Visit note: limb-fitting clinic, shoulder amputees

The clinic wants a left whole-arm prosthesis, worn on a chest socket, with powered elbow, wrist and hand. Its patients lost the arm at the shoulder. The arm's nerves were re-routed to chest muscle, which gives seven signal sites. Patches of that skin feel the missing hand, so touch and warmth at the fingertip are to be fed back there. Nothing on the skin may exceed 43 °C.

They take 20 a year, each shaped to a body scan, and repair them in their own workshop with hand tools.

What they ask for:
- Worn mass 3.3 kg at most.
- To match the sound arm: 280 mm from elbow to wrist, and 740 mm from shoulder joint to fingertip.
- The elbow lifts 5 kg held in the hand, moves at 260°/s unloaded, and bends from 20° to 135°.
- The wrist turns with 1 N m. The hand opens 90 mm and pinches with 100 N.
- The upper arm swings freely in walking, can be parked forward without the other hand, and moves 15° outward for dressing. The forearm can be set by hand to point across the body or outward.
- If power fails, the elbow stays where it is and the hand keeps its hold.
- The wearer straps it on with the right hand alone. Staff take the hand off without tools.
- One charge covers a two-hour session with 150 loaded lifts.
- Indoor use, with sweat on the inside. The hand gets wiped with a damp cloth.

Cost aim: 14,000 euros for parts and labour, without the fitting sessions.

We are a small turning and milling shop with a nylon powder printer. Its bed is 170 mm square and its chamber 300 mm high. One fitter assembles the arms, and 20 a year will not pay for hard moulding tools.

The designer's answer:

**What 5 kg does to an arm**

I take the load 110 mm beyond the wrist, so it hangs 388 mm from the elbow. With the forearm level that is 5 × 9.81 × 0.388 = 19 N m. I estimate another 3.2 N m for forearm and hand, which makes 22 N m at the elbow.

The shoulder sees more. With the upper arm parked 30° forward and the forearm level, the load is 144 + 388 = 532 mm ahead of the shoulder axis. That is 26 N m, and the arm's own weight brings it to about 31.

**A shoulder without a motor**

A powered shoulder would need those 31 N m. The elbow's motor, brake and reducer already weigh 366 g without a housing, and a stronger set with housing and bearings would pass the 3.3 kg limit. Walking also asks for free swing. So the shoulder is passive: one double-row bearing, 30 x 42 x 10, with 67° of travel.

A lock worked by a cable would need the other hand. Instead a sprung pawl drops behind a ledge on the fork at 30° forward, and a further swing of the arm towards 40°, driven by the trunk, releases it. The pawl's line of force passes 23 mm from the axis, so it carries 31 / 0.023 = 1.3 kN. It is 3 mm stainless. On its nose, 3 x 3 mm, that is about 150 MPa, and 304 yields near 210: too close for a part that holds up the load. It must be of hardened steel.

Above the bearing, a slit lever clamped on a 9 mm bronze axle gives 20° outward. It is held by friction.

The fork is 5 mm 7075 plate, bent once at 25 mm radius, because this alloy cracks on a tight bend. It is drilled after bending. Its arms stand 60 mm apart, so 31 N m puts about 520 N up on one and down on the other. I do not trust threads in nylon with that. Each arm is screwed to a tapped steel bar in a tunnel of the socket wall.

**Socket and skins**

A hand-laid laminate needs a plaster form and much labour for every patient. The cost aim rules it out, and a scan can go straight to the printer. The socket is over 200 mm deep and high, too large for the bed, so it is two nylon halves with 4 mm walls, bonded over an 8 mm lap. The front half carries the whole fork. The forearm shell is about 290 mm long and just stands upright in the chamber. Only the glove is moulded, since it must stretch; it is silicone, which can be shaped at low pressure and so needs no hard tool.

**The elbow**

The motor gives 0.13 N m. Through a 120:1 strain-wave set alone, acting as 121:1 because motor and cup both ride on the forearm, it would give 0.13 × 121 × 0.75 = 12 N m. That is too little. A 32:16 toothed belt doubles the ratio to 242, and 0.13 × 242 × 0.70 = 22 N m. Unloaded speed is 10,500 / 242 = 43 rpm, or 260°/s. A variable ratio would suit light and heavy work better, but we would have to develop it ourselves. A bought fixed set fits the cost aim.

Twenty-two against 22 leaves nothing. A spiral spring in the forearm therefore pulls a cord anchored in the elbow and takes about 2.2 N m off the level forearm. The drive then needs 20 N m. A dial on the underside sets the spring.

The motor cannot sit on the elbow axis: outside the frame plate its 27 mm would reach 55 mm from the centre, and the shell ends at 42. It lies in the forearm, between two 4 mm plates of 7075 that stand 48 mm apart. Two 6806 bearings carry the forearm. Motor and brake slide 1 mm each way to tension the belt.

The spring-applied brake sits on the motor shaft, where 0.32 N m becomes 0.32 × 242 = 77 N m before losses. At the elbow itself it would have to be many times larger.

Above the ball, a turntable with a rubber friction ring lets the forearm be set 80° either way. A pin in a groove ends the travel and saves the cable.

**From plates to fingertips**

The shell carries the hand. Its pockets rest on the plates' tips, and it is screwed to a cross bar nearer the elbow. Just beyond the tips, 5 kg bends it with 49 × 0.197 = 9.7 N m. On a tube of 60 mm with a 2 mm wall that is under 2 MPa.

The wrist motor gives 0.6 × 35/17 × 0.9 = 1.1 N m. The hand couples on three pins and three sprung balls, which slip at about 1.4 N m and spare the drive in a knock. After half a turn and a press on a latch, the hand pulls off.

For the hand I weigh a motor for each digit against one for all. Five small drives cost more and none would pinch with 100 N. One 22 mm gearmotor turns a toothed sector on the fingers, and a link brings the thumb to meet them. The fingers get 3.4 × 80/17 × 0.9 = 14.4 N m. Finger and thumb together make a lever of about 144 mm, so the pinch is 100 N. Wrist and grip motors have back-drive locks. The gears are hobbed from steel, and the pinions are hardened. The two cheeks of the hand are reamed together, so that both pivots stand true.

**Signals, warmth and wiring**

Seven electrodes with their own amplifiers sit in printed holders. A sensor in the index fingertip reads force and temperature. A tactor gives touch. A Peltier element warms the skin through an aluminium rod, with series resistors, a thermistor and a thermostat rated at 43 °C, picked to open between 40 and 42 °C. One lead hangs in a loop from the socket to the forearm, outside the joints. The controller's plugs lie under one snap-in hatch. The power switch drops a relay, and the brake falls in.

The battery holds 11.1 V × 1.8 Ah = 20 Wh. A lift takes about 133 W for a second, so 150 need 5.5 Wh. Electronics at 0.4 A for two hours need 9 Wh.

**Building and mending it**

The socket is fitted out first, then the shoulder is put together and screwed to it by the fork. Elbow, frame and belt drive follow, and the shell slides over them. Balance spring and wrist go in next, then the hatch. The hand couples last and the glove is pulled on. The main joints are screwed; the wrist sleeve and the socket seam are bonded for good.

**Check against the note**

- Mass: 2.9 kg by estimate, which leaves 0.4 kg for the thicker fork and the two locks named below; to be weighed.
- Lengths: met to within 3 mm. 278 mm elbow to wrist; about 742 mm to the fingertip with the elbow at its straightest, 15°.
- Lifting 5 kg: missed in part. The elbow has 22 N m for the 20 needed, but the fork, by estimate, yields near 44 N m against 31, too close for a part that drops the load if it breaks. It must be 6 mm plate bent at 30 mm, with longer screws to reach through the steel bars: 44 × 1.2² × 43.5/49 = 56 N m, as the wider bend lengthens the lever. The full load path is then to be tested, and with it the outward hinge's rest screw: a give of 0.4° there would press its tip 64 × tan 0.4° = 0.45 mm into the swing plate.
- Elbow travel: met, 15° to 145°.
- Elbow speed: 260°/s by calculation at the motor's 12 V, but only about 240°/s at the battery's nominal 11.1 V, so missed. The motor needs a winding for 10,500 rpm at 10 V, since the reducer's drag and a half-empty pack slow it further; to be tested. At 12 / 10, or 20% more current, 150 lifts take up to 6.6 Wh. The rated 22 N m then take 12 × 1.2 = 14.4 A, within the driver's 15. Its limit must stay at 18.5 A, as driver and battery bear 20 at most, so the peak falls from 34 to 34 / 1.2 = 28 N m, still above the 20 needed.
- Wrist: 1.1 N m by calculation; to be tested, as its gear teeth are near their limit.
- Hand: opening met at about 100 mm; the 100 N pinch comes out by calculation with no margin, and the glove's resistance still comes off it, so it is just missed. The gearmotor must give more than 3.4 N m, and the grip's teeth must be checked for that; then the pinch is to be tested.
- Shoulder and forearm settings: missed in part. There is free swing, a lock at 30°, 20° outward, and 80° either way with the elbow at its straightest, but the outward hinge and the turntable slip under 5 kg. How far the bent forearm turns before it meets the chest, and how surely the trunk alone works the lock, are to be tried on the wearer.
- Power failure: met. The brake holds the elbow with 77 N m against 22, and locks hold wrist and grip.
- Signal sites and feedback: met, seven electrodes, touch and warmth.
- 43 °C: to be tested, as the thermostat has a tolerance. Each is picked in a water bath to open between 40 and 42 °C, which leaves less range for warmth; a lower rating alone, at the usual 5 K either way, could open at 33 °C and give none.
- Strapping on: the chest strap presses onto a hook pad with one hand; to be tried on a wearer.
- Hand off without tools: met.
- Repair with hand tools: missed in part. Belt, battery and boards can be changed that way, but bearings and the hand's pivots need a press. A hand-screwed puller with sleeves goes to the clinic with the first arm, and is to be tried on it.
- Session: about 16 of 20 Wh by calculation; to be tested.
- Sweat and damp cloth: to be tested. The glove is the hand's only seal, and it has a window for the fingertip sensor. In the socket, sweat reaches the bare aluminium rod, which must be anodised.
- Cost: not costed, so the 14,000 euros are not shown; parts and labour must be priced before release. Printed skins, a bought fixed-ratio reducer and a single grip motor serve it.

Two weak spots can swing a load at someone. The outward hinge holds about 8 N m and slips to its stop under a heavy load. The turntable holds about 6 N m, while 5 kg held sideways with the arm parked forward asks for 49 × 0.388 × sin 30° = 9.5. Both joints need a positive lock that the right hand opens. Where its bolt engages, and how that hand reaches it, is still to be worked out. With the arm fully outward, 15° from plumb, and the forearm outward too, the hinge's must hold 49 × (0.321 × sin 15° + 0.388) = 23 N m, or about 27 with the arm's own weight; the turntable's, with the arm also parked forward, 22 × sin 33° = 12. Knocks then reach the socket, and the strut's foot is to be tested for that twist. Two smaller points stay open. The wrist teeth carry 0.6 / 0.0034 = 176 N, which I estimate is close to their flank limit, and 1.4 / 0.007 = 200 N when the coupling slips. They must be wider than their 5.6 mm; by how much is to be worked out. The hand's cheeks can only be replaced as a pair, so the clinic needs a reamed pair as a spare. Whether that suits it is still to be asked.

The model that follows doesn't have the thicker fork, the hardened pawl, the two locks, the motor's 10 V winding or the other changes named above yet. Next:

1. Fork, pawl and both locks: work out, put in and test. Thermostat: test. They all hold up the release.
2. Motor winding and puller: order and try. The note asks for the speed and the repair, so the release waits for them too.
3. Wrist and grip teeth, grip motor and cost: work out, also before release.

design.py (build123d, millimetres) builds the pieces and their assembly, and ends with product, the parts list, where each made piece names the folder of its shop programs. Its other words: bodies: what moves as one, the first standing still; joins: how the copies of a body hold; joints: a tree, each at 0 in the pose drawn; stops: copies that meet at the end of a range; loops: pins that close a linkage; couples: gears, screws, belts and cables; followers: pushed along until they touch; springs: their two ends; cables: drawn only; order: each copy with the way it comes from, and how far; show: about six seconds of the product at work; stands: false if it is held, hung or bolted down; mounted: what a wall, door or bench holds; pushed: stays until it is moved on; bends: pressed aside as the other moves; limbs: a latch, tab or flap that bends as part of its piece; yearly: how many are made in a year; spec: the ratings, loads, sizes and flows of such a product; drives: what moves each axis; tools: tool points with their payload; unit: two parts of one bought reducer or screw; tolerances: datums, sizes and fits that matter, by piece. Part 1 of 5:

FILE: design.py
"""Myoelectric whole-arm prosthesis, left side: socket, free-swing shoulder, turntable, powered elbow, wrist rotator and hand."""

import math
from bisect import bisect
from collections import namedtuple
from functools import cache
from itertools import accumulate

from build123d import *


# ---------------------------------------------------------------- axes and pose
SHOULDER_HEIGHT = 295.7
SHOULDER_LEAN, FORK_TILT, SWING_TILT = 5, 13, 27
SWING_LOCKED, SWING_TRAVEL = SWING_TILT + 30, SWING_TILT + 40  # from the rear stop: it locks 30 degrees ahead of plumb, and lets go on the way to 40
ABDUCTION_TRAVEL, TURNTABLE_TRAVEL = 20, 80
TURNTABLE_POSE, ELBOW_POSE, WRIST_POSE = 34, 131, 38
ELBOW_LEAST, ELBOW_MOST = 15, 145
AXLE_UP, AXLE_OUT = 33, 5.5  # abduction axis, from the swing bearing's face
DISC_DOWN, STRUT_OUT, DISC_TOP = 242, 7.5, 46
FOREARM_LENGTH = 278

SOCKET = Pos(0, 0, SHOULDER_HEIGHT)
FORK_ON_SOCKET = Rot(X=SHOULDER_LEAN) * Rot(Y=-FORK_TILT) * Rot(X=90)  # x back, y up, z outward
FORK = SOCKET * FORK_ON_SOCKET
SWING = FORK * Rot(Z=SWING_TILT - FORK_TILT)
DISC = SWING * Pos(0, -DISC_DOWN - DISC_TOP, STRUT_OUT) * Rot(X=-90) * Rot(Z=180)  # on the elbow axis: x forward, y outward, z up the strut
UPPER = DISC * Rot(Z=TURNTABLE_POSE)
FOREARM = UPPER * Rot(Y=90 - ELBOW_POSE)  # x toward the wrist, y outward, z toward the scoop
ACROSS = Rot(X=90)  # a flat piece that stands in the x-z plane: its y is up, its z points inward
BALL, FRAME = UPPER * ACROSS, FOREARM * ACROSS
ALONG = Rot(Y=90) * Rot(Z=90)  # a round piece on the wrist axis: its x is outward, its y up
WRIST = FOREARM * Pos(FOREARM_LENGTH, 0, 0) * ALONG
HAND = FOREARM * Pos(FOREARM_LENGTH, 0, 0) * Rot(X=WRIST_POSE)  # x toward the fingertips, y to the thumb's side, z out of the palm
SPINDLE, GRIP = HAND * ALONG, HAND * ACROSS

# ---------------------------------------------------------------- skins
# Socket rows: height, outer side, inner side, back, front, fullness (front, back), line of the outer side.
TORSO = [(-196, 32, 292, -94, 130, (2.1, 2.6), -5), (-150, 30, 290, -96, 128, (2.05, 2.6), -10), (-100, 28, 288, -95, 124, (1.95, 2.6), -16), (-50, 24, 286, -86, 115, (1.95, 2.6), -14), (-15, 22, 284, -74, 102, (2, 2.6), -6),
         (12, 23, 282, -58, 83, (2.2, 2.6), 3), (31, 29, 278, -43, 61, (2.4, 2.6), 7), (42, 42, 266, -28, 38, (2.5, 2.6), 5), (48, 62, 246, -10, 16, (2.5, 2.6), 3)]
SOCKET_WALL, SOCKET_SEAM_AT, SOCKET_LAP, GLUE_LINE = 4, 34, 8, 0.2
# The trim line, seen from the front: (inward, up).
TRIM_LINE = [(78, 75), (82, 50), (98, 29), (122, 8), (144, -18), (150, -50), (140, -88), (128, -118), (111, -152), (95, -167), (74, -173), (40, -172), (0, -170)]
TRIM_RISE, TRIM_LAP, TRIM_WALL = 3, 3, 1.5
# Forearm rows: from the elbow axis, inner side, outer side, underside, top, fullness, widest line.
FOREARM_ROWS = [(-20, -40, 40, -35, 34, 2.6, -2), (0, -41, 41, -38, 36, 2.6, -2), (50, -42, 42, -42, 39, 2.4, -2), (96, -42, 42, -42, 38, 2.4, -2), (140, -38, 38, -41, 36, 2.3, -2),
                (185, -32, 32, -35, 32, 2.15, -1), (230, -28, 28, -28, 28, 2, 0), (FOREARM_LENGTH, -26, 26, -26, 26, 2, 0)]
SHELL_WALL, INSERT_PROUD, EAR_R, SEAM = 2, 0.6, 13, 0.2
SCOOP_LINE = [(116, 48), (112, 35), (100, 25), (71, 16.5), (35, 13.5), (0, EAR_R)]
INSERT_LINE = [(163, 48), (160, 32), (143, 15), (111, 2), (55, -10), (0, -EAR_R)]
# Glove rows: from the wrist, little-finger side, thumb side, back, palm, fullness.
GLOVE_WALL, GLOVE_TRAVEL, INNER_HAND_WALL = 1.5, 45, 1.6
WEB_FOLDS, FOLD_FIRST, FOLD_PITCH, FOLD, FOLD_FIELD = 6, (80, 8, 8), 5.5, (1.5, 0.4), 35  # creases across the web; width, depth
CUFF_LINES, CUFF_LINE_WIDTH = (3.5, 9.5), 0.7
PALM = [(-4, -27, 27, -27, 27, 2), (-2, -27, 27, -27, 27, 2), (0.5, -27, 27, -27, 27, 2), (3, -27.5, 27.5, -27.5, 27.5, 2), (6, -27, 27, -27, 27, 2), (9, -27.5, 27.5, -27.5, 27.5, 2), (13, -27, 27, -27, 27, 2),
        (24, -28, 28, -26, 27, 2.1), (42, -34, 32, -23, 29, 2.4), (68, -40, 37.5, -26.5, 28, 2.9), (95, -41, 39, -34, 16, 3), (111, -39, 39, -29, 2, 3.2)]
CUFF_ROW, THUMB_ROW = 2, 8
# Digit rows: centre (x, y, z), half width, half depth; then the tip. The thumb closes between index and middle finger.
THUMB = [((77.5, 16.5, 41), 16, 20.5), ((88, 17.5, 58), 12, 12.5), ((96, 19.5, 73.5), 11, 10.5), ((102, 21, 88), 9.5, 9), (103.5, 21.5, 97)]
FINGERS = [[((127, 29, -16), 9.5, 11.5), ((144, 29, -19), 9, 11), ((162, 29, -12), 9, 10.5), ((176, 29, -7), 8, 8.5), (183, 29, -5)],
           [((128, 10, -17), 9, 11), ((144, 10, -19), 9, 11), ((161, 11, -12), 8.5, 10.5), ((175, 11.5, -7), 8, 8.5), (182, 11.5, -5)],
           [((125, -9, -18), 8.5, 10.5), ((139, -9, -19), 8.5, 10), ((153, -9, -14), 8.5, 9), ((165, -9, -9), 7.5, 8), (172, -9, -6)],
           [((122, -28, -18), 8.5, 9.5), ((132, -28, -19), 8, 9), ((142, -28, -17), 7.5, 8), ((151, -28, -13), 7, 7), (157, -28, -11)]]

# ---------------------------------------------------------------- holes and standard parts
PITCH = {2: 0.4, 2.5: 0.45, 3: 0.5, 4: 0.7, 5: 0.8, 6: 1, 8: 1.25}
CLEAR = {2: 2.4, 2.5: 2.9, 3: 3.4, 4: 4.5, 5: 5.5, 6: 6.6}
SUNK = 2.24  # head of ISO 10642, in diameters
INSERT_LENGTH, SHORT_INSERT = 6, 4
PILOT = {2.2: 1.7, 2.9: 2.3}  # for tapping screws in plastic
PRESS, SEAT, SLIP, LEAD = 0.02, 0.01, 0.04, 0.4  # interference, that of a bearing on its shaft, running clearance, lead-in chamfer
REAMED_LEAD = 0.3
UP, DOWN = (0, 0, 1), (0, 0, -1)
# kind: drill, ream or tap; sink: diameter of a countersink; bore: (diameter, depth) of a counterbore
Drilling = namedtuple("Drilling", "kind d at along depth blind sink bore", defaults=(False, 0, None))


def polar(r, angle, centre=(0, 0)):
    return centre[0] + r * math.cos(math.radians(angle)), centre[1] + r * math.sin(math.radians(angle))


def circle_of(count, r, first=0, centre=(0, 0)):
    return [polar(r, first + 360 * k / count, centre) for k in range(count)]


def tube(bore, outside, z0, z1, edge=0.0):
    corner = (edge,) if edge else ()
    return [(bore, z0), (outside, z0, *corner), (outside, z1, *corner), (bore, z1)]


def clearance(m, at, along, depth, sunk=False, bore=None):
    return Drilling("drill", CLEAR[m], at, along, depth, sink=round(SUNK * m, 2) * sunk, bore=bore)


def mouth(frame, hole, rise=0.0):
    """Where a screw or pin stands in its hole."""
    return frame * Location(Plane(hole.at, z_dir=-Vector(hole.along))) * Pos(0, 0, rise - (hole.bore[1] if hole.bore else 0))


# ---------------------------------------------------------------- socket fittings
# Seats on the socket: a point on its skin, and the turn about the normal there.
ELECTRODE_SEATS = [((-67, 76, 18), 170), ((-97, 105, -31), 0), ((-39, 39, -77), -86), ((-100, 91, -93), 190), ((78, 62, -118), -70), ((39, 33, -16), -90)]
CUP_SEAT, TACTOR_SEAT, PAD_SEAT = ((-60, 52, -19), 160), ((-109, 120, -63), 0), ((46, 71, 12), 90)
CLIPPED = (1, 2)
SEAT_RISE, SEAT_DEPTH = 0.4, 3.5
ELECTRODE, ELECTRODE_R, ELECTRODE_SUNK, GLAND_AT = (27, 18, 9.5), 3, 4.5, 8
HOLDER, CUP, HOLDER_FLANGE, HOLDER_COLLAR = (36, 26, 5), (42, 33, 10), 1.5, 1.3  # length, width, corner radius
CLIP_WIDTH, CLIP_THICK, CLIP_REACH, CLIP_RISE, CLIP_SLOPE, CLIP_BEND, CLIP_KNEE, CLIP_FOOT = 9, 1, 35, 5, 45, 1.5, 24, 3
TACTOR_BLOCK, TACTOR_D, TACTOR_LENGTH, KNOB_D, KNOB_LENGTH = (32, 30, 13), 14, 22, 11, 9
PAD_SIZE, BUTTON_D = (42, 22, 13), 6
THERMODE_AT, THERMODE_D, THERMODE_LENGTH, THERMODE_HEAD = (-15, 42, 49), 12, 17, 6
THERMODE_TIP, THERMODE_SLOPE, THERMODE_TURN = 13.5, 28, -25  # its tip lies along the slope of the shoulder
THERMOSTAT_D, THERMOSTAT_LENGTH, THERMOSTAT_SEATED, THERMOSTAT_ANGLE = 3.5, 12, 9, -25
PELTIER, PELTIER_THICK = 24, 4
SINK_SIDE, SINK_BASE, SINK_HEIGHT, SINK_PINS, SINK_GAP = 26.5, 3, 14, 5, 2.75
SINK_PIN = (SINK_SIDE - (SINK_PINS - 1) * SINK_GAP) / SINK_PINS
TIE_AT, TIE_WAY, TIE_LOOP, TIE_HEAD = (-10, 21, 50), (1, 0, -0.7), (3.2, 5, 2.5), 4
LEAD_TIE_AT, LEAD_TIE_WAY = (126, 58, -90), (1, 0, -0.3)
STRAP_THICK = 1.5
NECK_APEX, NECK_SLOPE, NECK_R, NECK_WIDTH, NECK_INWARD = (-2, 95.5), 50, 38, 22, 112
NECK_LEGS = [(-1, 17, 46), (1, 30, 20)]  # side, length, slant
ANCHOR_LENGTH, ANCHOR_WIDTH, ANCHOR_LAP = 36, 20, 12
CHEST_WIDTH, CHEST_HEIGHT, CHEST_START, CHEST_END, CHEST_FAR = 28, -126, (-97.5, 70), (97, 96), 360
CHEST_HEADING, CHEST_LEG, CHEST_FRONT_R, CHEST_SIDE_R, CHEST_HOLE = 120, 58, 130, 110, 7
STRAP_WASHER = (3.2, 9, 0.8)  # DIN 9021 M3
HOOK_PAD, PULL_TAB = (40, 2.5), 6  # the chest strap's velour end is drawn tight and pressed onto this pad with one hand
HOOK_PAD_HOLES = [clearance(3, (x, y, 0), DOWN, HOOK_PAD[1], sunk=True) for x in (-8, 8) for y in (-14, 14)]
BOARDS_ON_SOCKET = Pos(91, 90, -41) * Rot(Z=-8) * Rot(Y=-11) * ALONG  # x inward, y up, z away from the back
BOARD_THICK, BOARD_R, STACK_HEIGHT = 1.6, 2, 12
SIGNAL_BOARD, STIMULATOR_BOARD, STIMULATOR_UP = (50, 80), (50, 44), 18
STIMULATOR_HOLES = [(x, y) for x in (-21, 21) for y in (-18, 18)]
SIGNAL_HOLES = [*((x, y + STIMULATOR_UP) for x, y in STIMULATOR_HOLES), (-21, -36), (21, -36)]
SIGNAL_PLUGS = {**{f"electrode {k + 1}": (-12 + 12 * (k % 2), -10 - 8 * (k // 2)) for k in range(7)}, "arm": (2, -34), "button": (13, -10), "supply": (14, -18), "signals": (14, -26)}
SIGNAL_HEADER_AT = (-22, -18)
STIMULATOR_PLUGS = {"supply": (-10, -16), "signals": (6, -16), "tactor": (-10, 16), "peltier": (6, 16)}
POST_D, LEAD_CLAMP_OUT, LEAD_CLAMP_THICK = 7.5, 7, 1

# ---------------------------------------------------------------- shoulder
SWING_BEARING = (30, 42, 10)  # 3806-2RS, two rows of balls
SWING_SEAT_D, SPACER_THICK, SWING_LIP = SWING_BEARING[1] - PRESS, 1.5, 1.1
FORK_THICK, FORK_BEND_R, FORK_BEND_AT, FORK_ARM = 5, 25, 18, 35  # 7075 wants five thicknesses of radius
FORK_FACE = -SWING_BEARING[2] - SPACER_THICK
FORK_SPAN, FORK_ARM_WIDTH, FORK_PLATE_R, FORK_CROTCH, FORK_FLARE = 60, 15, 23, 14, 21
FORK_TOP, FORK_BEND_OUT = FORK_BEND_AT + FORK_BEND_R + FORK_THICK, FORK_FACE - FORK_THICK - FORK_BEND_R
FORK_ALLOWANCE = math.pi / 2 * (FORK_BEND_R + FORK_THICK / 2)
FORK_SCREW_FIRST, FORK_SCREW_PITCH, FORK_PAD_LENGTH = 4, 12, 32
NUT_BAR, NUT_BAR_DEPTH = (8, 30, 2), 3  # a tapped bar in a tunnel under each of the fork's arms
NUT_BARS_ON_FORK = [Pos(x * FORK_SPAN / 2, FORK_TOP - FORK_THICK - NUT_BAR_DEPTH - NUT_BAR[2], FORK_BEND_OUT - FORK_SCREW_FIRST - FORK_SCREW_PITCH) * Rot(X=-90) for x in (-1, 1)]
STOP_PIN_R, STOP_PIN_D, STOP_PIN_LENGTH, STOP_DEPTH, STOP_PLAY = 26, 5, 8, 3.2, 0.4
STOP_ANGLE = -90 - SWING_TRAVEL / 2 + SWING_TILT - FORK_TILT
HUB_FLANGE_D, HUB_FLANGE, HUB_PILOT_D, HUB_SCREW_R, HUB_RECESS_D, HUB_FLOOR = 33, 1.2, 8, 10, 28, 0.5  # the plunger's ball runs on the recess's floor, and its body clears the rim
HUB_SCREWS = circle_of(3, HUB_SCREW_R, STOP_ANGLE + 180)
PLATE_R, PLATE_BACK, BOSS_END = 24.5, -SWING_BEARING[2] - SWING_LIP, -36
TONGUE_LENGTH, TONGUE_WIDTH, TONGUE_ROOT, TONGUE_FACE = 136, 28, 34, -6
LEVER_WIDTH, EYE_R, LUG_WIDTH, LUG_PLAY, LUG_ROUND, EYE_ROUND = 20, 8, 6, 0.2, 5, 6
LUG_SPAN, POCKET_R, RELIEF_R, RELIEF_DEPTH = LEVER_WIDTH + 2 * (LUG_PLAY + LUG_WIDTH), 2.2, 2.4, 1.3
LEVER_FACE, LEVER_BACK, EYE_BACK, POCKET_FLOOR = AXLE_OUT + EYE_R, 1.5, -2, -5
# The lever's heel reaches through a window of the swing plate; at full abduction its sloping face lies flat on the window's lower wall
HEEL_REACH, HEEL_WIDTH, HEEL_END, HEEL_TOP, HEEL_FILLET, HEEL_WINDOW = 9, 15.5, PLATE_BACK + 0.3, AXLE_UP + 2, 3, 13
POCKET_FROM = AXLE_UP - HEEL_REACH
LEVER_BOSS, LEVER_BOSS_WIDTH, LEVER_NOSE = (-26, -14), 24, -42
LEVER_GROOVE_AT, LEVER_GROOVE = -24, (2.5, 0.6)
AXLE_D, AXLE_HEAD, AXLE_SLOT, SPRING_PIN = 9, (11, 1.2), (1.5, 0.8), (3, 16)  # the slot in the head lies along the pin holes
SLIT_AT, SLIT_SLOPE, SLIT_WIDTH, NOTCH, NOTCH_FLOOR = (32, 8.85), 9.5, 1.5, (-18, 2), 4.8  # the slit stays open when the friction is set
CLAMP_AT, PLUNGER_AT, PLUNGER, REST_AT = 9, -10, (8, 12, 4.5, 1.5), -31  # the plunger cushions the lever as it closes: thread, length, ball, stroke
PLUNGER_PROUD = 0.5  # what is left of its stroke with the lever on its rest screw
# The lever's tail and the strut's channel taper against each other; below them the strut is solid
STRUT_WIDTH, STRUT_WALL, TAIL_SLOPE, TAIL_END, TAIL_PLAY = 14, 2, 4, -140, 0.1
CHANNEL_WIDTH, STRUT_BACK, STRUT_FACE = STRUT_WIDTH - 2 * STRUT_WALL, STRUT_OUT - STRUT_WIDTH / 2, STRUT_OUT + STRUT_WIDTH / 2
TAIL_WIDTH, TAIL_PLANE = CHANNEL_WIDTH - TAIL_PLAY, Pos(0, LEVER_NOSE, LEVER_FACE) * Rot(X=TAIL_SLOPE)
CHANNEL_LENGTH, TAIL_DROP = LEVER_NOSE - TAIL_END + 1, (LEVER_NOSE - TAIL_END) * math.tan(math.radians(TAIL_SLOPE))
STRUT_SCREWS_AT, FOOT_BOLT_AT = (-54, -93, -132), -213
FOOT_WIDTH, FOOT_THICK, FOOT_BEND, TOE_LENGTH, TOE_SCREW_R = 12, 2, 2, 13, 15
# Swing lock, worked by the trunk alone. Behind the tongue a spring centres a pawl, which trails over a lobe on the fork and props the arm against its ledge.
# A further swing forward takes the load off and lets the pawl off the lobe's end; it comes back trailing the other way, and the arm is free.
# Pawl and crest are so short that it stands up again, ready to lock, 6 degrees before the arm hangs plumb
LOBE_FOOT_R, LOBE_STEP_R, LOBE_CREST_R, LOBE_RAMP, LOBE_CREST, LOBE_STEP = 31.5, 37, 39, 20, 4, 10.5  # radii; degrees
PAWL_R, PAWL_ANGLE, PAWL_NOSE, PAWL_TIP_R, PAWL_ROOT_R, PAWL_HUB_R, PAWL_TAIL, PAWL_EYE, PAWL_THICK = 46, -79, 9, 1.5, 3.5, 6, 9, (2, 2.2), 3
PAWL_BORE, PAWL_SHANK_D, PAWL_HEAD, PAWL_SHIM = 7, 6, (10, 1.2), (7, 13, 1)  # DIN 988 7 x 13 x 1
LOCK_SPRING, SPRING_POST = (0.5, 5, 24), (3, 10)  # wire, outside, fitted length; DIN 1469
PAWL_AT, PAWL_BACK = polar(PAWL_R, PAWL_ANGLE), PLATE_BACK - PAWL_SHIM[2] - 0.1 - PAWL_THICK
LOCK_SPRING_FOOT = PAWL_AT[1] - PAWL_TAIL - PAWL_EYE[1] - LOCK_SPRING[2]

FORK_ARM_HOLES = [clearance(3, (x * FORK_SPAN / 2, FORK_TOP, FORK_BEND_OUT - FORK_SCREW_FIRST - k * FORK_SCREW_PITCH), (0, -1, 0), FORK_THICK, sunk=True) for x in (-1, 1) for k in range(3)]
FORK_HUB_HOLES = [clearance(4, (*p, FORK_FACE - FORK_THICK), UP, FORK_THICK, sunk=True) for p in HUB_SCREWS]
FORK_PIN_HOLE = Drilling("ream", STOP_PIN_D - PRESS, (*polar(STOP_PIN_R, STOP_ANGLE), FORK_FACE - FORK_THICK), UP, FORK_THICK)
FORK_HOLES = [*FORK_ARM_HOLES, *FORK_HUB_HOLES, FORK_PIN_HOLE, Drilling("ream", HUB_PILOT_D, (0, 0, FORK_FACE), DOWN, FORK_THICK)]
SWING_HUB = [(0, FORK_FACE - 2), (HUB_PILOT_D - SLIP, FORK_FACE - 2, LEAD), (HUB_PILOT_D - SLIP, FORK_FACE), (SWING_BEARING[0] + SEAT, FORK_FACE, LEAD), (SWING_BEARING[0] + SEAT, 0), (HUB_FLANGE_D, 0), (HUB_FLANGE_D, HUB_FLANGE, LEAD),
             (HUB_RECESS_D, HUB_FLANGE), (HUB_RECESS_D, HUB_FLOOR), (0, HUB_FLOOR)]
SWING_HUB_HOLES = [Drilling("tap", 4, (*p, FORK_FACE), UP, HUB_FLOOR - FORK_FACE) for p in HUB_SCREWS]
LUG_PIN_HOLES = [Drilling("drill", SPRING_PIN[0], (x * (LUG_SPAN - LUG_WIDTH) / 2, AXLE_UP, LEVER_FACE), DOWN, LEVER_FACE - PLATE_BACK) for x in (-1, 1)]
LUG_BORE = Drilling("ream", AXLE_D, (LUG_SPAN / 2, AXLE_UP, AXLE_OUT), (-1, 0, 0), LUG_SPAN)
NUT_BAR_HOLES = [Drilling("tap", 3, (0, k * FORK_SCREW_PITCH, NUT_BAR[2]), DOWN, NUT_BAR[2]) for k in (-1, 0, 1)]
PAWL_PIN_HOLE, SPRING_POST_HOLE = (Drilling(kind, d, (*p, PLATE_BACK), UP, TONGUE_FACE - PLATE_BACK) for kind, d, p in (("ream", PAWL_SHANK_D, PAWL_AT), ("drill", SPRING_POST[0], (PAWL_AT[0], LOCK_SPRING_FOOT - SPRING_POST[0] / 2))))
PAWL_HOLES = [Drilling("ream", PAWL_BORE, (0, 0, 0), UP, PAWL_THICK), Drilling("drill", PAWL_EYE[0], (0, -PAWL_TAIL, 0), UP, PAWL_THICK)]
PAWL_PIN = [(0, PAWL_BACK - 0.2 - PAWL_HEAD[1]), (PAWL_HEAD[0], PAWL_BACK - 0.2 - PAWL_HEAD[1], LEAD), (PAWL_HEAD[0], PAWL_BACK - 0.2), (PAWL_BORE - SLIP, PAWL_BACK - 0.2), (PAWL_BORE - SLIP, PLATE_BACK),
            (PAWL_SHANK_D + 0.03, PLATE_BACK), (PAWL_SHANK_D + 0.03, TONGUE_FACE, LEAD), (0, TONGUE_FACE)]
AXLE = [(0, -LUG_SPAN / 2), (AXLE_D - SLIP, -LUG_SPAN / 2, LEAD), (AXLE_D - SLIP, LUG_SPAN / 2), (AXLE_HEAD[0], LUG_SPAN / 2), (AXLE_HEAD[0], LUG_SPAN / 2 + AXLE_HEAD[1], LEAD), (0, LUG_SPAN / 2 + AXLE_HEAD[1])]
AXLE_HOLES = [Drilling("drill", SPRING_PIN[0], (-AXLE_D / 2, 0, hole.at[0]), (1, 0, 0), AXLE_D) for hole in LUG_PIN_HOLES]
CLAMP_SLIT = SLIT_AT[1] - (SLIT_AT[0] - CLAMP_AT) * math.tan(math.radians(SLIT_SLOPE))
CLAMP_HOLE = clearance(3, (0, CLAMP_AT, LEVER_FACE), DOWN, LEVER_FACE - CLAMP_SLIT, bore=(6, 4))._replace(blind=True)
PLUNGER_HOLE = Drilling("tap", PLUNGER[0], (0, PLUNGER_AT, LEVER_FACE), DOWN, LEVER_FACE - NOTCH_FLOOR, sink=10)
REST_HOLE = Drilling("tap", 4, (0, REST_AT, LEVER_FACE), DOWN, LEVER_FACE - LEVER_BACK, sink=5.5)
LEVER_BORE = Drilling("ream", AXLE_D, (LEVER_WIDTH / 2, AXLE_UP, AXLE_OUT), (-1, 0, 0), LEVER_WIDTH)
LEVER_HOLES = [Drilling("tap", 3, CLAMP_HOLE.at, DOWN, LEVER_FACE - LEVER_BACK), CLAMP_HOLE, PLUNGER_HOLE, REST_HOLE, *(Drilling("tap", 4, (0, y, LEVER_FACE), DOWN, LEVER_FACE - LEVER_BACK) for y in STRUT_SCREWS_AT)]
STRUT_HOLES = [*(clearance(4, (0, y, STRUT_FACE), DOWN, STRUT_WIDTH) for y in STRUT_SCREWS_AT), Drilling("tap", 5, (0, FOOT_BOLT_AT, STRUT_FACE), DOWN, STRUT_WIDTH)]
STRUT_END_HOLE = Drilling("tap", 6, (0, -DISC_DOWN, STRUT_OUT), (0, 1, 0), 15, blind=True)
TOE_HOLE = clearance(4, (0, FOOT_THICK - DISC_DOWN, STRUT_OUT + TOE_SCREW_R), (0, -1, 0), FOOT_THICK)
FOOT_BOLT_HOLE = clearance(5, (0, FOOT_BOLT_AT, STRUT_FACE + FOOT_THICK), DOWN, FOOT_THICK)

# ---------------------------------------------------------------- turntable, heights from the elbow axis
COLLAR_D, COLLAR_THREAD, COLLAR_PITCH, COLLAR_DOWN, COLLAR_UP, DISC_D = 70, 64, 1, 0.5, 0.6, 56
COLLAR_BORE = COLLAR_THREAD - COLLAR_PITCH
COLLAR_GROOVE_D, COLLAR_GROOVE = COLLAR_D - 0.8, (40, 41.1)
TABLE_BOTTOM, TABLE_THICK, SLIDE_THICK, FLANGE_THICK, FRICTION_THICK, FRICTION_SQUEEZE = 33, 5, 1, 3, 1.5, 0.2  # screwing the collar down sets the squeeze
TABLE_TOP, COLLAR_BOTTOM = TABLE_BOTTOM + TABLE_THICK, TABLE_BOTTOM + COLLAR_UP
DISC_BOTTOM = TABLE_TOP + FRICTION_THICK - FRICTION_SQUEEZE
FLANGE_TOP = DISC_BOTTOM + FLANGE_THICK
WINDOW_D, WINDOW_CIRCLE, WINDOW_FIRST = 14, 37, 8
TABLE_PIN_R, TABLE_PIN_D, TABLE_PIN_LENGTH, TABLE_PIN_SEATED, TABLE_PIN_ANGLE, TABLE_GROOVE = 24.5, 4, 8, 4.5, -50, 2.6
TABLE_SCREWS = [(x, y) for x in (-14, 14) for y in (7, 17)]
ADAPTER_DISC = [(0, DISC_BOTTOM), (COLLAR_BORE - 0.4, DISC_BOTTOM, LEAD), (COLLAR_BORE - 0.4, FLANGE_TOP, LEAD), (DISC_D, FLANGE_TOP), (DISC_D, DISC_TOP, LEAD), (0, DISC_TOP)]
DISC_SCREW_HOLE = clearance(6, (0, 0, DISC_BOTTOM), UP, DISC_TOP - DISC_BOTTOM, sunk=True)
DISC_PIN_HOLE = Drilling("ream", TABLE_PIN_D - PRESS, (*polar(TABLE_PIN_R, TABLE_PIN_ANGLE), DISC_BOTTOM), UP, TABLE_PIN_SEATED, blind=True)
DISC_HOLES = [DISC_SCREW_HOLE, DISC_PIN_HOLE, Drilling("tap", 4, (0, TOE_SCREW_R, DISC_TOP), DOWN, DISC_TOP - DISC_BOTTOM),
              *(Drilling("drill", WINDOW_D, (*p, DISC_TOP), DOWN, DISC_TOP - DISC_BOTTOM) for p in circle_of(3, WINDOW_CIRCLE / 2, WINDOW_FIRST))]
COLLAR_LIP, COLLAR_THREAD_END = FLANGE_TOP + SLIDE_THICK, TABLE_TOP + 1
COLLAR = [(COLLAR_THREAD, COLLAR_BOTTOM), (COLLAR_D, COLLAR_BOTTOM, 1.3), (COLLAR_D, COLLAR_GROOVE[0]), *((COLLAR_GROOVE_D, z) for z in COLLAR_GROOVE), (COLLAR_D, COLLAR_GROOVE[1]),
          (COLLAR_D, DISC_TOP - COLLAR_DOWN, 1.5), (DISC_D + 0.1, DISC_TOP - COLLAR_DOWN, LEAD), (DISC_D + 0.1, COLLAR_LIP), (COLLAR_BORE, COLLAR_LIP), (COLLAR_BORE, COLLAR_THREAD_END), (COLLAR_THREAD, COLLAR_THREAD_END)]
COLLAR_ANGLES, COLLAR_SCREW_UP = (60, 180, 300), 36.2
COLLAR_HOLES = [Drilling("tap", 2.5, (*polar(COLLAR_D / 2, a), COLLAR_SCREW_UP), (*polar(-1, a), 0), (COLLAR_D - COLLAR_BORE) / 2 + 0.2) for a in COLLAR_ANGLES]
TURNTABLE = tube(0, COLLAR_THREAD, TABLE_BOTTOM, TABLE_TOP, 0.6)
TABLE_SCREW_HOLES = [clearance(4, (*p, TABLE_TOP), DOWN, TABLE_THICK, sunk=True) for p in TABLE_SCREWS]

# ---------------------------------------------------------------- elbow, along its axis from the outer side (-) to the inner (+)
HOUSING_R, HOUSING_HALF, PEDESTAL_WIDTH, CAVITY_D, LIP = 30, 22, 44, 45, 1
ELBOW_BEARING, SHAFT_BEARING = (30, 42, 7), (6, 13, 5)  # 6806, 686
OUTPUT_BEARING_AT, INPUT_BEARING_AT, LIP_D, HUB_SEAT_D, HUB_SHOULDER_D = LIP - HOUSING_HALF, 15, ELBOW_BEARING[1] - 3, ELBOW_BEARING[0] + SEAT, ELBOW_BEARING[0] + 3
OUTPUT_BEARING_END, INPUT_BEARING_END = OUTPUT_BEARING_AT + ELBOW_BEARING[2], INPUT_BEARING_AT + ELBOW_BEARING[2]
SPLINE_D, SPLINE_PILOT_D, SPLINE_PILOT, SPLINE_SEAT, SPLINE_THICK, REDUCER_RATIO = 60, 48, 2.5, 7, 6.5, 120
CUP_D, CUP_FOOT, CUP_BORE, CUP_BOSS_D, CUP_BOSS, WAVE_HUB_D, CLAMP_RING_THICK = 43.2, -13, 10, 27.2, 3, 18, 7
SPLINE_TOP, CUP_FLOOR = SPLINE_SEAT + SPLINE_THICK, CUP_FOOT + CUP_BOSS
SPLINE_SCREWS, CUP_SCREWS = circle_of(8, 27, 22.5), circle_of(6, 9.5)
HUB_DOWEL, HUB_DOWEL_AT = (2, 20), polar(11.3, 30)  # clocks plate, hub, cup and clamp ring
PLATE_IN, PLATE_THICK, PLATE_HUB_R = 24, 4, 17
PLATE_OUT = PLATE_IN + PLATE_THICK
PLATE_TIP = [(166, -11), (191, -11), (191, 0.5), (126, 7)]  # the roof of a pocket in the shell lays the load of the hand on its upper edge
PLATE_LINE = [(32, -31), (46, -31), (60, -27), (126, -27), *PLATE_TIP, (76, 7), (61, 3), (55, -5), (40, -5)]
PLATE_WINDOWS = [[((61, -11), 3.5), ((66, -10), 5.5)], [((143, -8), 4.5), ((153, -6.5), 3)], [((112, -4), 4.5), ((121, -6), 4)]]
MOTOR_D, MOTOR_LENGTH, MOTOR_SHAFT_D, MOTOR_PILOT_D, MOTOR_DROP, MOTOR_SHIFT = 43, 27, 4, 10, 9, 1  # motor and brake slide each way in slots to tension the belt
BELT_PITCH, BELT_LENGTH, BELT_WIDTH, BELT_IN, BELT_THICK, BELT_CORD = 2, 232, 6, 30, 0.8, 0.25  # 2MGT
BIG_TEETH, SMALL_TEETH = 32, 16
BIG_R, SMALL_R = (teeth * BELT_PITCH / (2 * math.pi) - BELT_CORD for teeth in (BIG_TEETH, SMALL_TEETH))
MOTOR_AT = (90.4, -MOTOR_DROP)
# An idler on the belt's back holds its upper run down, out of the collar's way even when the elbow overruns and squeezes its buffer flat
IDLER_AT, IDLER_R, IDLER_HUB_D, IDLER_FROM, IDLER_TO, ELBOW_OVERRUN = (62, -2), 6, 6, BELT_IN - 0.5, BELT_IN + BELT_WIDTH + 0.5, 5
MOTOR_SCREWS, BRAKE_SCREWS = circle_of(3, 12, 180, MOTOR_AT), circle_of(3, 12, 0, MOTOR_AT)
BRAKE_D, BRAKE_LENGTH, BRAKE_BORE, BRAKE_HUB, RELEASE_ANGLE, RELEASE_REACH = 39, 16, 12, 8, 52, 29
GUARD_GAP, GUARD_WALL, GUARD_HEIGHT, GUARD_LUG, GUARD_SCREWS = 2.6, 1.2, 8, 2, [(22, -19), (74, -22)]
GUARD_FLOOR, GUARD_NOTCH, GUARD_PLAY, GUARD_WAIST = (12.5, 75), 3.5, 0.3, 2
HOOD_R, HOOD_WALL, HOOD_ARC, HOOD_WAY, LEAD_D, LEAD_CLIP_AT = 24, 1.2, (76, 188), 100, 2.5, -4
RAMP_ANGLE, RAMP_SLOPE, RAMP_LENGTH, RAMP_NOTCH = 80, 42, 40, 27
SHAFT_D, SHAFT_FOOT, SHAFT_END, SHAFT_COLLAR_D, FLAT_DEPTH = 6, -0.5, BELT_IN + BELT_WIDTH + 1, 8, 0.5
SHAFT_SHOULDER, WAVE_SCREW_AT, PULLEY_FROM = 16, 2.5, PLATE_OUT + 0.5
# The shaft's bearings lie between a shoulder and a snap ring, in the hub and on the shaft: bore, outside, thickness
HUB_RING, SHAFT_RING, RING_PLAY, SHAFT_BEARING_END = (11, 13.6, 1), (5.7, 7.1, 0.7), 0.1, SHAFT_SHOULDER + 2 * SHAFT_BEARING[2]
HUB_GROOVE, SHAFT_GROOVE = ((SHAFT_BEARING_END, SHAFT_BEARING_END + thick + RING_PLAY) for *_, thick in (HUB_RING, SHAFT_RING))
HUB_BORE, SHAFT_SEAT_D = SHAFT_BEARING[1] - SEAT, SHAFT_D + SEAT / 2  # N7, k5
INPUT_SPIGOT_D, INPUT_SCREWS, SPACER_D = 17, circle_of(3, 12), 8
SPACERS_AT = [(39, -26), (118, -20)]
CROSS_BAR_AT, CROSS_BAR, CROSS_BAR_FOOT = (54, -23), (8, 12), -31  # the shell is screwed to it
CRADLE_SCREWS_AT = [(132, -8), (163, -4.5)]
SENSOR_AT, SENSOR_D, MAGNET_RING = polar(19.5, -30), 8, (35, 42, 1)
BUFFER_R, BUFFER_D, BUFFER_PIN_D, BUFFER_LENGTH, BUFFER_SEATED, BUFFER_ANGLES = 25.7, 8, 5, 6, 8, (77.5, -153)
COVER_R, COVER_EDGE_R, COVER_HALF, COVER_WALL, COVER_EDGE_WALL = 34.5, 31.8, 23.4, 1.8, 1.2
COVER_SCREW_UP, COVER_BLOCK, CORD_D, CORD_GROOVE = 28.5, (5, 10, 8.5), 1.2, (6, 0.7)
# Each cover is screwed to a steel post in the housing. The balance cord's spliced eye lies round the front one, and the cord comes out through a slit
COVER_POST, CORD_SLIT = (6, 8, 6), 2.4  # diameter, length, stud
COVER_RIB_END, COVER_PADS = 20, (-45, -10)  # the pads pass the cord's pressure on to the housing
BALL_SEAM_UP, BALL_SEAM, BALL_VENT_D, BALL_VENT_AT = 16, (0.8, 0.3), 3, (12, 27)
COVER_SEAT, COVER_FOOT_ANGLE, COVER_FOOT_SEAT = COVER_R - 2.3, -80, COVER_R - CORD_GROOVE[1] - 0.1  # the lower screw lies sunk under the cord
HOUSING_BORES = [(SPLINE_PILOT_D, SPLINE_SEAT - SPLINE_PILOT - 0.3), (CAVITY_D, OUTPUT_BEARING_END), (ELBOW_BEARING[1] - PRESS, OUTPUT_BEARING_AT), (LIP_D, -HOUSING_HALF)]  # diameter, floor
HOUSING_LEAD_INS = [(SPLINE_PILOT_D, SPLINE_SEAT), (ELBOW_BEARING[1] - PRESS, OUTPUT_BEARING_END)]

HOUSING_SPLINE_HOLES = [Drilling("tap", 3, (*p, SPLINE_SEAT), DOWN, 6.5, blind=True) for p in SPLINE_SCREWS]
HOUSING_BUFFER_HOLES = [Drilling("ream", BUFFER_PIN_D - PRESS, (*polar(BUFFER_R, a), -HOUSING_HALF), UP, BUFFER_SEATED, blind=True) for a in BUFFER_ANGLES]
HOUSING_TOP_HOLES = [Drilling("tap", 4, (x, TABLE_BOTTOM, -y), (0, -1, 0), 8.2, blind=True) for x, y in TABLE_SCREWS]
HOUSING_SIDE_HOLES = [Drilling("tap", 3, (side * PEDESTAL_WIDTH / 2, COVER_SCREW_UP, 0), (-side, 0, 0), 6.6, blind=True) for side in (1, -1)]
HOUSING_FOOT_HOLES = [Drilling("tap", 2.5, (*polar(HOUSING_R, a), 0), (*polar(-1, a), 0), 5.1, blind=True) for a in (COVER_FOOT_ANGLE, 180 - COVER_FOOT_ANGLE)]
COVER_FOOT = Rot(Y=90 - COVER_FOOT_ANGLE) * Pos(0, 0, COVER_FOOT_SEAT)
LID_D, LID_STEP_D, LID_STEP, LID_TOP = SPLINE_D + 2.4, 47, SPLINE_TOP + 4, INPUT_BEARING_END + 1.2  # the screw heads lie on the step
LID = [(ELBOW_BEARING[1] - PRESS, SPLINE_TOP, LEAD), (SPLINE_D + SLIP, SPLINE_TOP), (SPLINE_D + SLIP, SPLINE_TOP - 2.5, 0.3), (LID_D, SPLINE_TOP - 2.5), (LID_D, LID_STEP, LEAD), (LID_STEP_D, LID_STEP), (LID_STEP_D, LID_TOP, LEAD), (LIP_D, LID_TOP),
       (LIP_D, INPUT_BEARING_END), (ELBOW_BEARING[1] - PRESS, INPUT_BEARING_END)]
LID_HOLES = [clearance(3, (*p, LID_STEP), DOWN, LID_STEP - SPLINE_TOP) for p in SPLINE_SCREWS]
# The output hub is solid on its axis: with the sealed bearings it shuts the reducer's grease in
OUTPUT_HUB = [(0, -PLATE_IN - 2), (CUP_BORE - SLIP, -PLATE_IN - 2, LEAD), (CUP_BORE - SLIP, -PLATE_IN), (HUB_SEAT_D, -PLATE_IN, LEAD), (HUB_SEAT_D, OUTPUT_BEARING_END), (HUB_SHOULDER_D, OUTPUT_BEARING_END),
              (HUB_SHOULDER_D, CUP_FOOT, 0.3), (CUP_BORE - SLIP, CUP_FOOT), (CUP_BORE - SLIP, CUP_FLOOR + 5, LEAD), (0, CUP_FLOOR + 5)]
OUTPUT_HUB_HOLES = [Drilling(kind, d, (*p, -PLATE_IN), UP, PLATE_IN + CUP_FOOT) for kind, d, spots in (("drill", 5.2, CUP_SCREWS), ("ream", HUB_DOWEL[0] - PRESS, [HUB_DOWEL_AT])) for p in spots]
CLAMP_RING = [(CUP_BORE, CUP_FLOOR, LEAD), (CUP_BOSS_D - 0.2, CUP_FLOOR), (CUP_BOSS_D - 0.2, CUP_FLOOR + 1), (CUP_BOSS_D + 2.8, CUP_FLOOR + 1), (CUP_BOSS_D + 2.8, CUP_FLOOR + CLAMP_RING_THICK, LEAD), (CUP_BORE, CUP_FLOOR + CLAMP_RING_THICK)]
CLAMP_RING_HOLES = [Drilling(kind, d, (*p, CUP_FLOOR), UP, CLAMP_RING_THICK) for kind, d, spots in (("tap", 5, CUP_SCREWS), ("drill", HUB_DOWEL[0] + 0.1, [HUB_DOWEL_AT])) for p in spots]
INPUT_HUB = [(SHAFT_BEARING[1] - 2, INPUT_BEARING_AT - 1), (HUB_SHOULDER_D, INPUT_BEARING_AT - 1), (HUB_SHOULDER_D, INPUT_BEARING_AT), (HUB_SEAT_D, INPUT_BEARING_AT), (HUB_SEAT_D, PLATE_IN, LEAD), (INPUT_SPIGOT_D - SLIP, PLATE_IN),
             (INPUT_SPIGOT_D - SLIP, PLATE_OUT, LEAD), (HUB_BORE, PLATE_OUT, 0.2), (HUB_BORE, HUB_GROOVE[1]), (HUB_RING[1], HUB_GROOVE[1]), (HUB_RING[1], HUB_GROOVE[0]), (HUB_BORE, HUB_GROOVE[0]),
             (HUB_BORE, SHAFT_SHOULDER), (SHAFT_BEARING[1] - 2, SHAFT_SHOULDER)]
INPUT_HUB_HOLES = [Drilling("tap", 2.5, (*p, PLATE_IN), DOWN, 5, blind=True) for p in INPUT_SCREWS]
WAVE_SHAFT = [(0, SHAFT_FOOT), (SHAFT_D, SHAFT_FOOT, LEAD), (SHAFT_D, SPLINE_TOP), (SHAFT_COLLAR_D, SPLINE_TOP), (SHAFT_COLLAR_D, SHAFT_SHOULDER), (SHAFT_SEAT_D, SHAFT_SHOULDER), (SHAFT_SEAT_D, SHAFT_GROOVE[0]),
              (SHAFT_RING[0], SHAFT_GROOVE[0]), (SHAFT_RING[0], SHAFT_GROOVE[1]), (SHAFT_SEAT_D, SHAFT_GROOVE[1]), (SHAFT_SEAT_D, SHAFT_END, LEAD), (0, SHAFT_END)]
SHAFT_FLATS = [(SHAFT_FOOT, WAVE_SCREW_AT + 2.5), (PULLEY_FROM, SHAFT_END)]
FRAME_SPACER = tube(0, SPACER_D, -PLATE_IN, PLATE_IN, LEAD)
FRAME_SPACER_HOLES = [Drilling("tap", 4, (0, 0, side * PLATE_IN), (0, 0, -side), 9.5, blind=True) for side in (1, -1)]
ROLLER_R, ROLLER_HALF = 7, PLATE_IN - 0.3
ROLLER = [(SPACER_D + 0.1, -ROLLER_HALF), (11, -ROLLER_HALF, LEAD), (11, -3), (2 * ROLLER_R + 2, -3), (2 * ROLLER_R + 2, -1), (2 * ROLLER_R, -1), (2 * ROLLER_R, 1), (2 * ROLLER_R + 2, 1), (2 * ROLLER_R + 2, 3), (11, 3),
          (11, ROLLER_HALF, LEAD), (SPACER_D + 0.1, ROLLER_HALF)]
SPACER_SCREW_HOLES, CRADLE_SCREW_HOLES = ({side: [clearance(m, (*p, side * PLATE_OUT), (0, 0, -side), PLATE_THICK, sunk=True) for p in spots] for side in (1, -1)} for m, spots in ((4, SPACERS_AT), (3, CRADLE_SCREWS_AT)))
CROSS_BAR_SCREW_HOLES = {side: clearance(4, (*CROSS_BAR_AT, side * PLATE_OUT), (0, 0, -side), PLATE_THICK, sunk=True) for side in (-1, 1)}
MOTOR_SLOTS, BRAKE_SLOTS = [(MOTOR_AT, MOTOR_PILOT_D + 0.3), *((p, CLEAR[3]) for p in MOTOR_SCREWS)], [(p, CLEAR[3]) for p in BRAKE_SCREWS]
CUP_SCREW_HOLES = [Drilling("drill", 5.2, (*p, -PLATE_OUT), UP, PLATE_THICK) for p in CUP_SCREWS]
INPUT_SCREW_HOLES = [clearance(2.5, (*p, PLATE_OUT), DOWN, PLATE_THICK, sunk=True) for p in INPUT_SCREWS]
GUARD_HOLES = [Drilling("tap", 3, (*p, PLATE_OUT), DOWN, PLATE_THICK) for p in GUARD_SCREWS]
IDLER_HOLE = Drilling("tap", 3, (*IDLER_AT, PLATE_OUT), DOWN, PLATE_THICK)
DRIVE_PLATE_HOLES = [IDLER_HOLE, *SPACER_SCREW_HOLES[1], *CRADLE_SCREW_HOLES[1], CROSS_BAR_SCREW_HOLES[1], *INPUT_SCREW_HOLES, *GUARD_HOLES, Drilling("ream", INPUT_SPIGOT_D, (0, 0, PLATE_IN), UP, PLATE_THICK)]
OUTPUT_PLATE_HOLES = [*SPACER_SCREW_HOLES[-1], *CRADLE_SCREW_HOLES[-1], CROSS_BAR_SCREW_HOLES[-1], *CUP_SCREW_HOLES, Drilling("ream", CUP_BORE, (0, 0, -PLATE_IN), DOWN, PLATE_THICK),
                      *(Drilling("drill", d, (*p, -PLATE_OUT), UP, PLATE_THICK) for d, p in ((SENSOR_D + 0.1, SENSOR_AT), (BRAKE_BORE, MOTOR_AT), (HUB_DOWEL[0] + 0.1, HUB_DOWEL_AT)))]

# ---------------------------------------------------------------- forearm
CRADLE_FROM, CRADLE_TO, CRADLE_FLOOR, CRADLE_TOP, CRADLE_WALL = 123, 200, -19, 12, 2
BATTERY, BATTERY_AT, BATTERY_VOLTS, BATTERY_PAD = (72, 34, 26), 161.5, 11.1, (56, 24, 3)  # the lid squeezes the 4 mm pad to this, which leaves the pack room to swell
BATTERY_TOP = CRADLE_FLOOR + CRADLE_WALL + BATTERY[2]
DRIVER, DRIVER_UP = (8, 36, 22), -3
CONTROLLER, CONTROLLER_AT = (64, 46), 158
BATTERY_LID, BATTERY_LID_RIB, BATTERY_LID_RIBS, BOARD_POST_D = (1.2, 3.7), 1.6, (-23, -15, -3, 12), 5.5  # floor, height
CONTROLLER_HOLES = [(x, y) for x in (-17, 28) for y in (-20, 20)]
# All plugs stand under the scoop insert, which is the hatch; no two are alike.
CONTROLLER_PLUGS = {"driver": (-27, -15), "shoulder": (-27, -3.5), "sensor": (-27, 7.5), "brake": (-27, 17), "switch": (-19, 12), "charge": (-19, 1.7), "battery": (-19, -10.8),
                    "hand": (-11, -10), "wrist": (-11, 0.5), "relay": (-11, 12)}
HEEL_GAP = 0.6  # the shell's heel is relieved inside, this far round the path of the ball covers' rims and the buffers
RELAY, RELAY_AT, BATTERY_LEADS_AT = (19, 4, 15), (147.5, -14), 164
# The pockets have play under, beyond and beside the plates' tips; a set screw under each tip draws the roof down onto it
POCKET_BLOCK, POCKET_AT, POCKET_PLAY = (24, 12, 20), (172, -4), (0.6, 1, 0.3)
TIP_SCREW_AT, TIP_SCREW_LENGTH, TIP_BOSS_D = (182, PLATE_IN + 1.7), 8, 8
TIP_INSERT_HOLES = [Drilling("drill", 4, (TIP_SCREW_AT[0], side * TIP_SCREW_AT[1], PLATE_TIP[1][1] - 1 - INSERT_LENGTH), UP, INSERT_LENGTH + 1) for side in (-1, 1)]
HATCH_CATCHES, HATCH_TAB, FRONT_TAB, TAB_RIB, CATCH_DROP, CATCH_DEPTH, TAB_GAP = (30, 100, 140), (10, 13, 1.6), (10, 14, 3.6), (9, 1.8), 3, 0.5, 0.3
SHELL_SCREW, SHELL_SCREW_SPAN, SHELL_SCREW_HEAD, LAND_D = 4, 22, -40, 12
SHELL_SCREW_HOLES = [clearance(SHELL_SCREW, (CROSS_BAR_AT[0], side * SHELL_SCREW_SPAN / 2, SHELL_SCREW_HEAD), UP, CROSS_BAR_FOOT - SHELL_SCREW_HEAD, sunk=True) for side in (-1, 1)]

CROSS_BAR_FOOT_HOLES = [Drilling("tap", SHELL_SCREW, (*hole.at[:2], CROSS_BAR_FOOT), UP, CROSS_BAR[1]) for hole in SHELL_SCREW_HOLES]
CROSS_BAR_END_HOLES = [Drilling("tap", 4, (CROSS_BAR_AT[0], side * PLATE_IN, CROSS_BAR_AT[1]), (0, -side, 0), 7.2, blind=True) for side in (-1, 1)]
SHELL_SCREW_WELLS = [Drilling("drill", SUNK * SHELL_SCREW + 0.3, hole.at, DOWN, 10) for hole in SHELL_SCREW_HOLES]
DRUM_AT, DRUM_D, DRUM_WALL, DRUM_FLOOR, DRUM_WEB = 146, 45, 1.5, -29.6, 1.2
# The cord's sheave lies off centre under the drum: its arm is shortest with the forearm near level, where the weight asks most
SHEAVE_R, SHEAVE_AT, SHEAVE_GROOVE, SHEAVE_FLANGE, DRUM_RATIO = 14.5, polar(5, 186), 1.6, 1, 2.5  # the drum's mean turn for a degree of the elbow
KNOT_R, KNOT_ANGLE, KNOT_D = 9, 215, 4.5
CORD_UP, DRUM_BOTTOM = DRUM_FLOOR - DRUM_WEB - SHEAVE_GROOVE / 2, DRUM_FLOOR - DRUM_WEB - SHEAVE_GROOVE - SHEAVE_FLANGE
ARBOR_D, ARBOR_POST, ARBOR_JOURNAL, ARBOR_FLATS, ARBOR_SLOT, PRINT_PLAY = 12, (5, 4), (5, 3.5), 8, (1.5, 2), 0.3
RELAY_SIDE = -BATTERY[1] / 2 - PRINT_PLAY - CRADLE_WALL - RELAY[1] / 2
# Two pins of the dial step a star wheel on the arbor, 10 to 1. At each half turn they stand past dead centre, so the spring cannot turn the dial back. A tooth of the wheel meets a lug of the cover at either end
STAR_PITCH, STAR_SLOTS, STAR_R, STAR_THICK, STAR_SLOT, STAR_TIP = 18, 14, 20, 2, 2.2, 1.2
DIAL_PIN, DIAL_PIN_R, DIAL_PIN_SEATED = (2, 6), 3, 4
DIAL_OUT, DIAL_RANGE = DIAL_PIN_R / math.tan(math.radians(STAR_PITCH / 2)), [-90, 180 * (STAR_SLOTS - 2) + 90]
STAR_TRAVEL, STOP_TOOTH_R, STOP_TOOTH = STAR_PITCH * (STAR_SLOTS - 1), DRUM_D / 2 - 0.1, 10  # the tooth's width in degrees
STOP_TOOTH_ANGLE, STOP_LUG_SPAN = (STAR_TRAVEL - STAR_PITCH) / 2 - 180, 360 - STAR_TRAVEL - STOP_TOOTH
STAR_TOP, ARBOR_TOP = DRUM_BOTTOM - 0.2, CRADLE_FLOOR - 0.2
STAR_BOTTOM = STAR_TOP - STAR_THICK
DIAL_DECK, DIAL_TOP, DIAL_BOTTOM, DIAL_D, DIAL_FLANGE, BEZEL_D = STAR_BOTTOM - 0.1, STAR_BOTTOM - 0.2, -41.5, 28, (30, 1), 36
FINGER_POCKET, FINGER_POCKET_R, FINGER_POCKET_ARC = (8, 4.5), 9, 40  # width, depth
DIAL = [(0, DIAL_BOTTOM), (DIAL_D, DIAL_BOTTOM, LEAD), (DIAL_D, DIAL_TOP - DIAL_FLANGE[1]), (DIAL_FLANGE[0], DIAL_TOP - DIAL_FLANGE[1]), (DIAL_FLANGE[0], DIAL_TOP, 0.2), (0, DIAL_TOP)]
DIAL_PIN_HOLES = [Drilling("ream", DIAL_PIN[0] - PRESS, (*p, DIAL_TOP), DOWN, DIAL_PIN_SEATED, blind=True) for p in circle_of(2, DIAL_PIN_R, 90)]
ARBOR = [(0, STAR_BOTTOM - ARBOR_JOURNAL[1]), (ARBOR_JOURNAL[0], STAR_BOTTOM - ARBOR_JOURNAL[1], LEAD), (ARBOR_JOURNAL[0], STAR_BOTTOM), (ARBOR_D, STAR_BOTTOM), (ARBOR_D, ARBOR_TOP, LEAD), (0, ARBOR_TOP)]
ARBOR_HOLE = Drilling("drill", ARBOR_POST[0] + PRINT_PLAY, (0, 0, ARBOR_TOP), DOWN, ARBOR_POST[1], blind=True, sink=6.2)
SPRING_THICK, SPRING_WIDTH, SPRING_TURNS, SPRING_HOOK, SPRING_HOOK_R = 0.8, 10, 11, 2, 1.2
SPRING_BOTTOM = DRUM_FLOOR + 0.2
DIAL_COVER, DIAL_COVER_TIP = [(14, 23), (60, 26), (122, 27), (158, 24), (190, 12)], 201  # half widths along it
COVER_CREASE, CREASE_AT, CREASE_R = (0.8, 0.4), (72, 91), 12  # width, depth; its open end and the centre of its bow
COVER_THICK, COVER_SCREWS, COVER_BOSS = 1.6, [(80, -43.2), (190, -35.4)], 7.5  # where their heads bear
PANEL_D, PANEL_PITCH, PANEL_FACE, PANEL_WALL, PANEL_LENGTH, SWITCH_AT, JACK_AT = 8, 0.75, -39.5, 4, 11, (111, 12), (111, 1)
PANEL_HOLES = [Drilling("drill", PANEL_D + PRINT_PLAY, (*p, PANEL_FACE - 6), UP, PANEL_WALL + 8, bore=(PANEL_D + 2.4, 6)) for p in (SWITCH_AT, JACK_AT)]

# ---------------------------------------------------------------- wrist, from the end of the shell
ROTATOR_D, ROTATOR_BACK, ROTATOR_FRONT, CHAMBER_D, WALL_THICK = 40, -34, -5, 35, 3
SLEEVE_D, SLEEVE_LENGTH, RING_THREAD, RING_PITCH, RING_BORE = 46, 36, 42, 1, 35
WRIST_BEARING = (20, 32, 7)  # 6804
WRIST_SEAT = ROTATOR_FRONT - 1
WRIST_SEAT_END = WRIST_SEAT - 2 * WRIST_BEARING[2]
WRIST_MODULE, WRIST_PINION_TEETH, WRIST_GEAR_TEETH, WRIST_GEAR_FROM, WRIST_GEAR_TO = 0.4, 17, 35, -30.8, -25.2
WRIST_MOTOR_AT = (0, -WRIST_MODULE * (WRIST_PINION_TEETH + WRIST_GEAR_TEETH) / 2)
WRIST_MOTOR_D, WRIST_MOTOR_LENGTH, WRIST_SHAFT_D, WRIST_SHAFT_LENGTH = 16, 42, 3, 4.5
# The pinion runs in bronze on both sides of its teeth, so the gear motor's shaft carries torque alone
WRIST_JOURNAL_D, WRIST_STUB_D, WRIST_BUSH_D, WRIST_BRIDGE_THICK, WRIST_BRIDGE_R, SMALL_SPACER = 5, 3, 7, 2, (3.5, 2.8), (2.2, 4, 6)  # radii at the screws and at the stub
WALL_FRONT, WRIST_PINION_FROM = ROTATOR_BACK + WALL_THICK, ROTATOR_BACK + 0.3
WRIST_BRIDGE_FROM = WALL_FRONT + SMALL_SPACER[2]
WRIST_BRIDGE_TO = WRIST_BRIDGE_FROM + WRIST_BRIDGE_THICK
WRIST_MOTOR_SCREWS = circle_of(2, 6.5, 0, WRIST_MOTOR_AT)
TAIL_D, STEM_D, PLUG_D, PLUG_FROM, CIRCLIP = 7, 3.5, 12, -16, (19, 26, 1.2)  # DIN 471 20 x 1.2
STEM_END, STEM_END_PLAY = -4, 0.6  # the coaxial stem's tip, and the room beyond it in the socket
# Quick disconnect: three pins in a groove hold the hand, and three sprung balls drive it. Above about 1.4 N m, short of the gear motor's peak, it clicks round.
# After half a turn the pins stand at their notches and the balls between two seats; with the latch pressed, the hand pulls off with its half of the plug.
COUPLING_D, COUPLING_BORE, COUPLING_FROM, COUPLING_FLOOR, COUPLING_END = 34, 26, -4.5, -2.5, 12
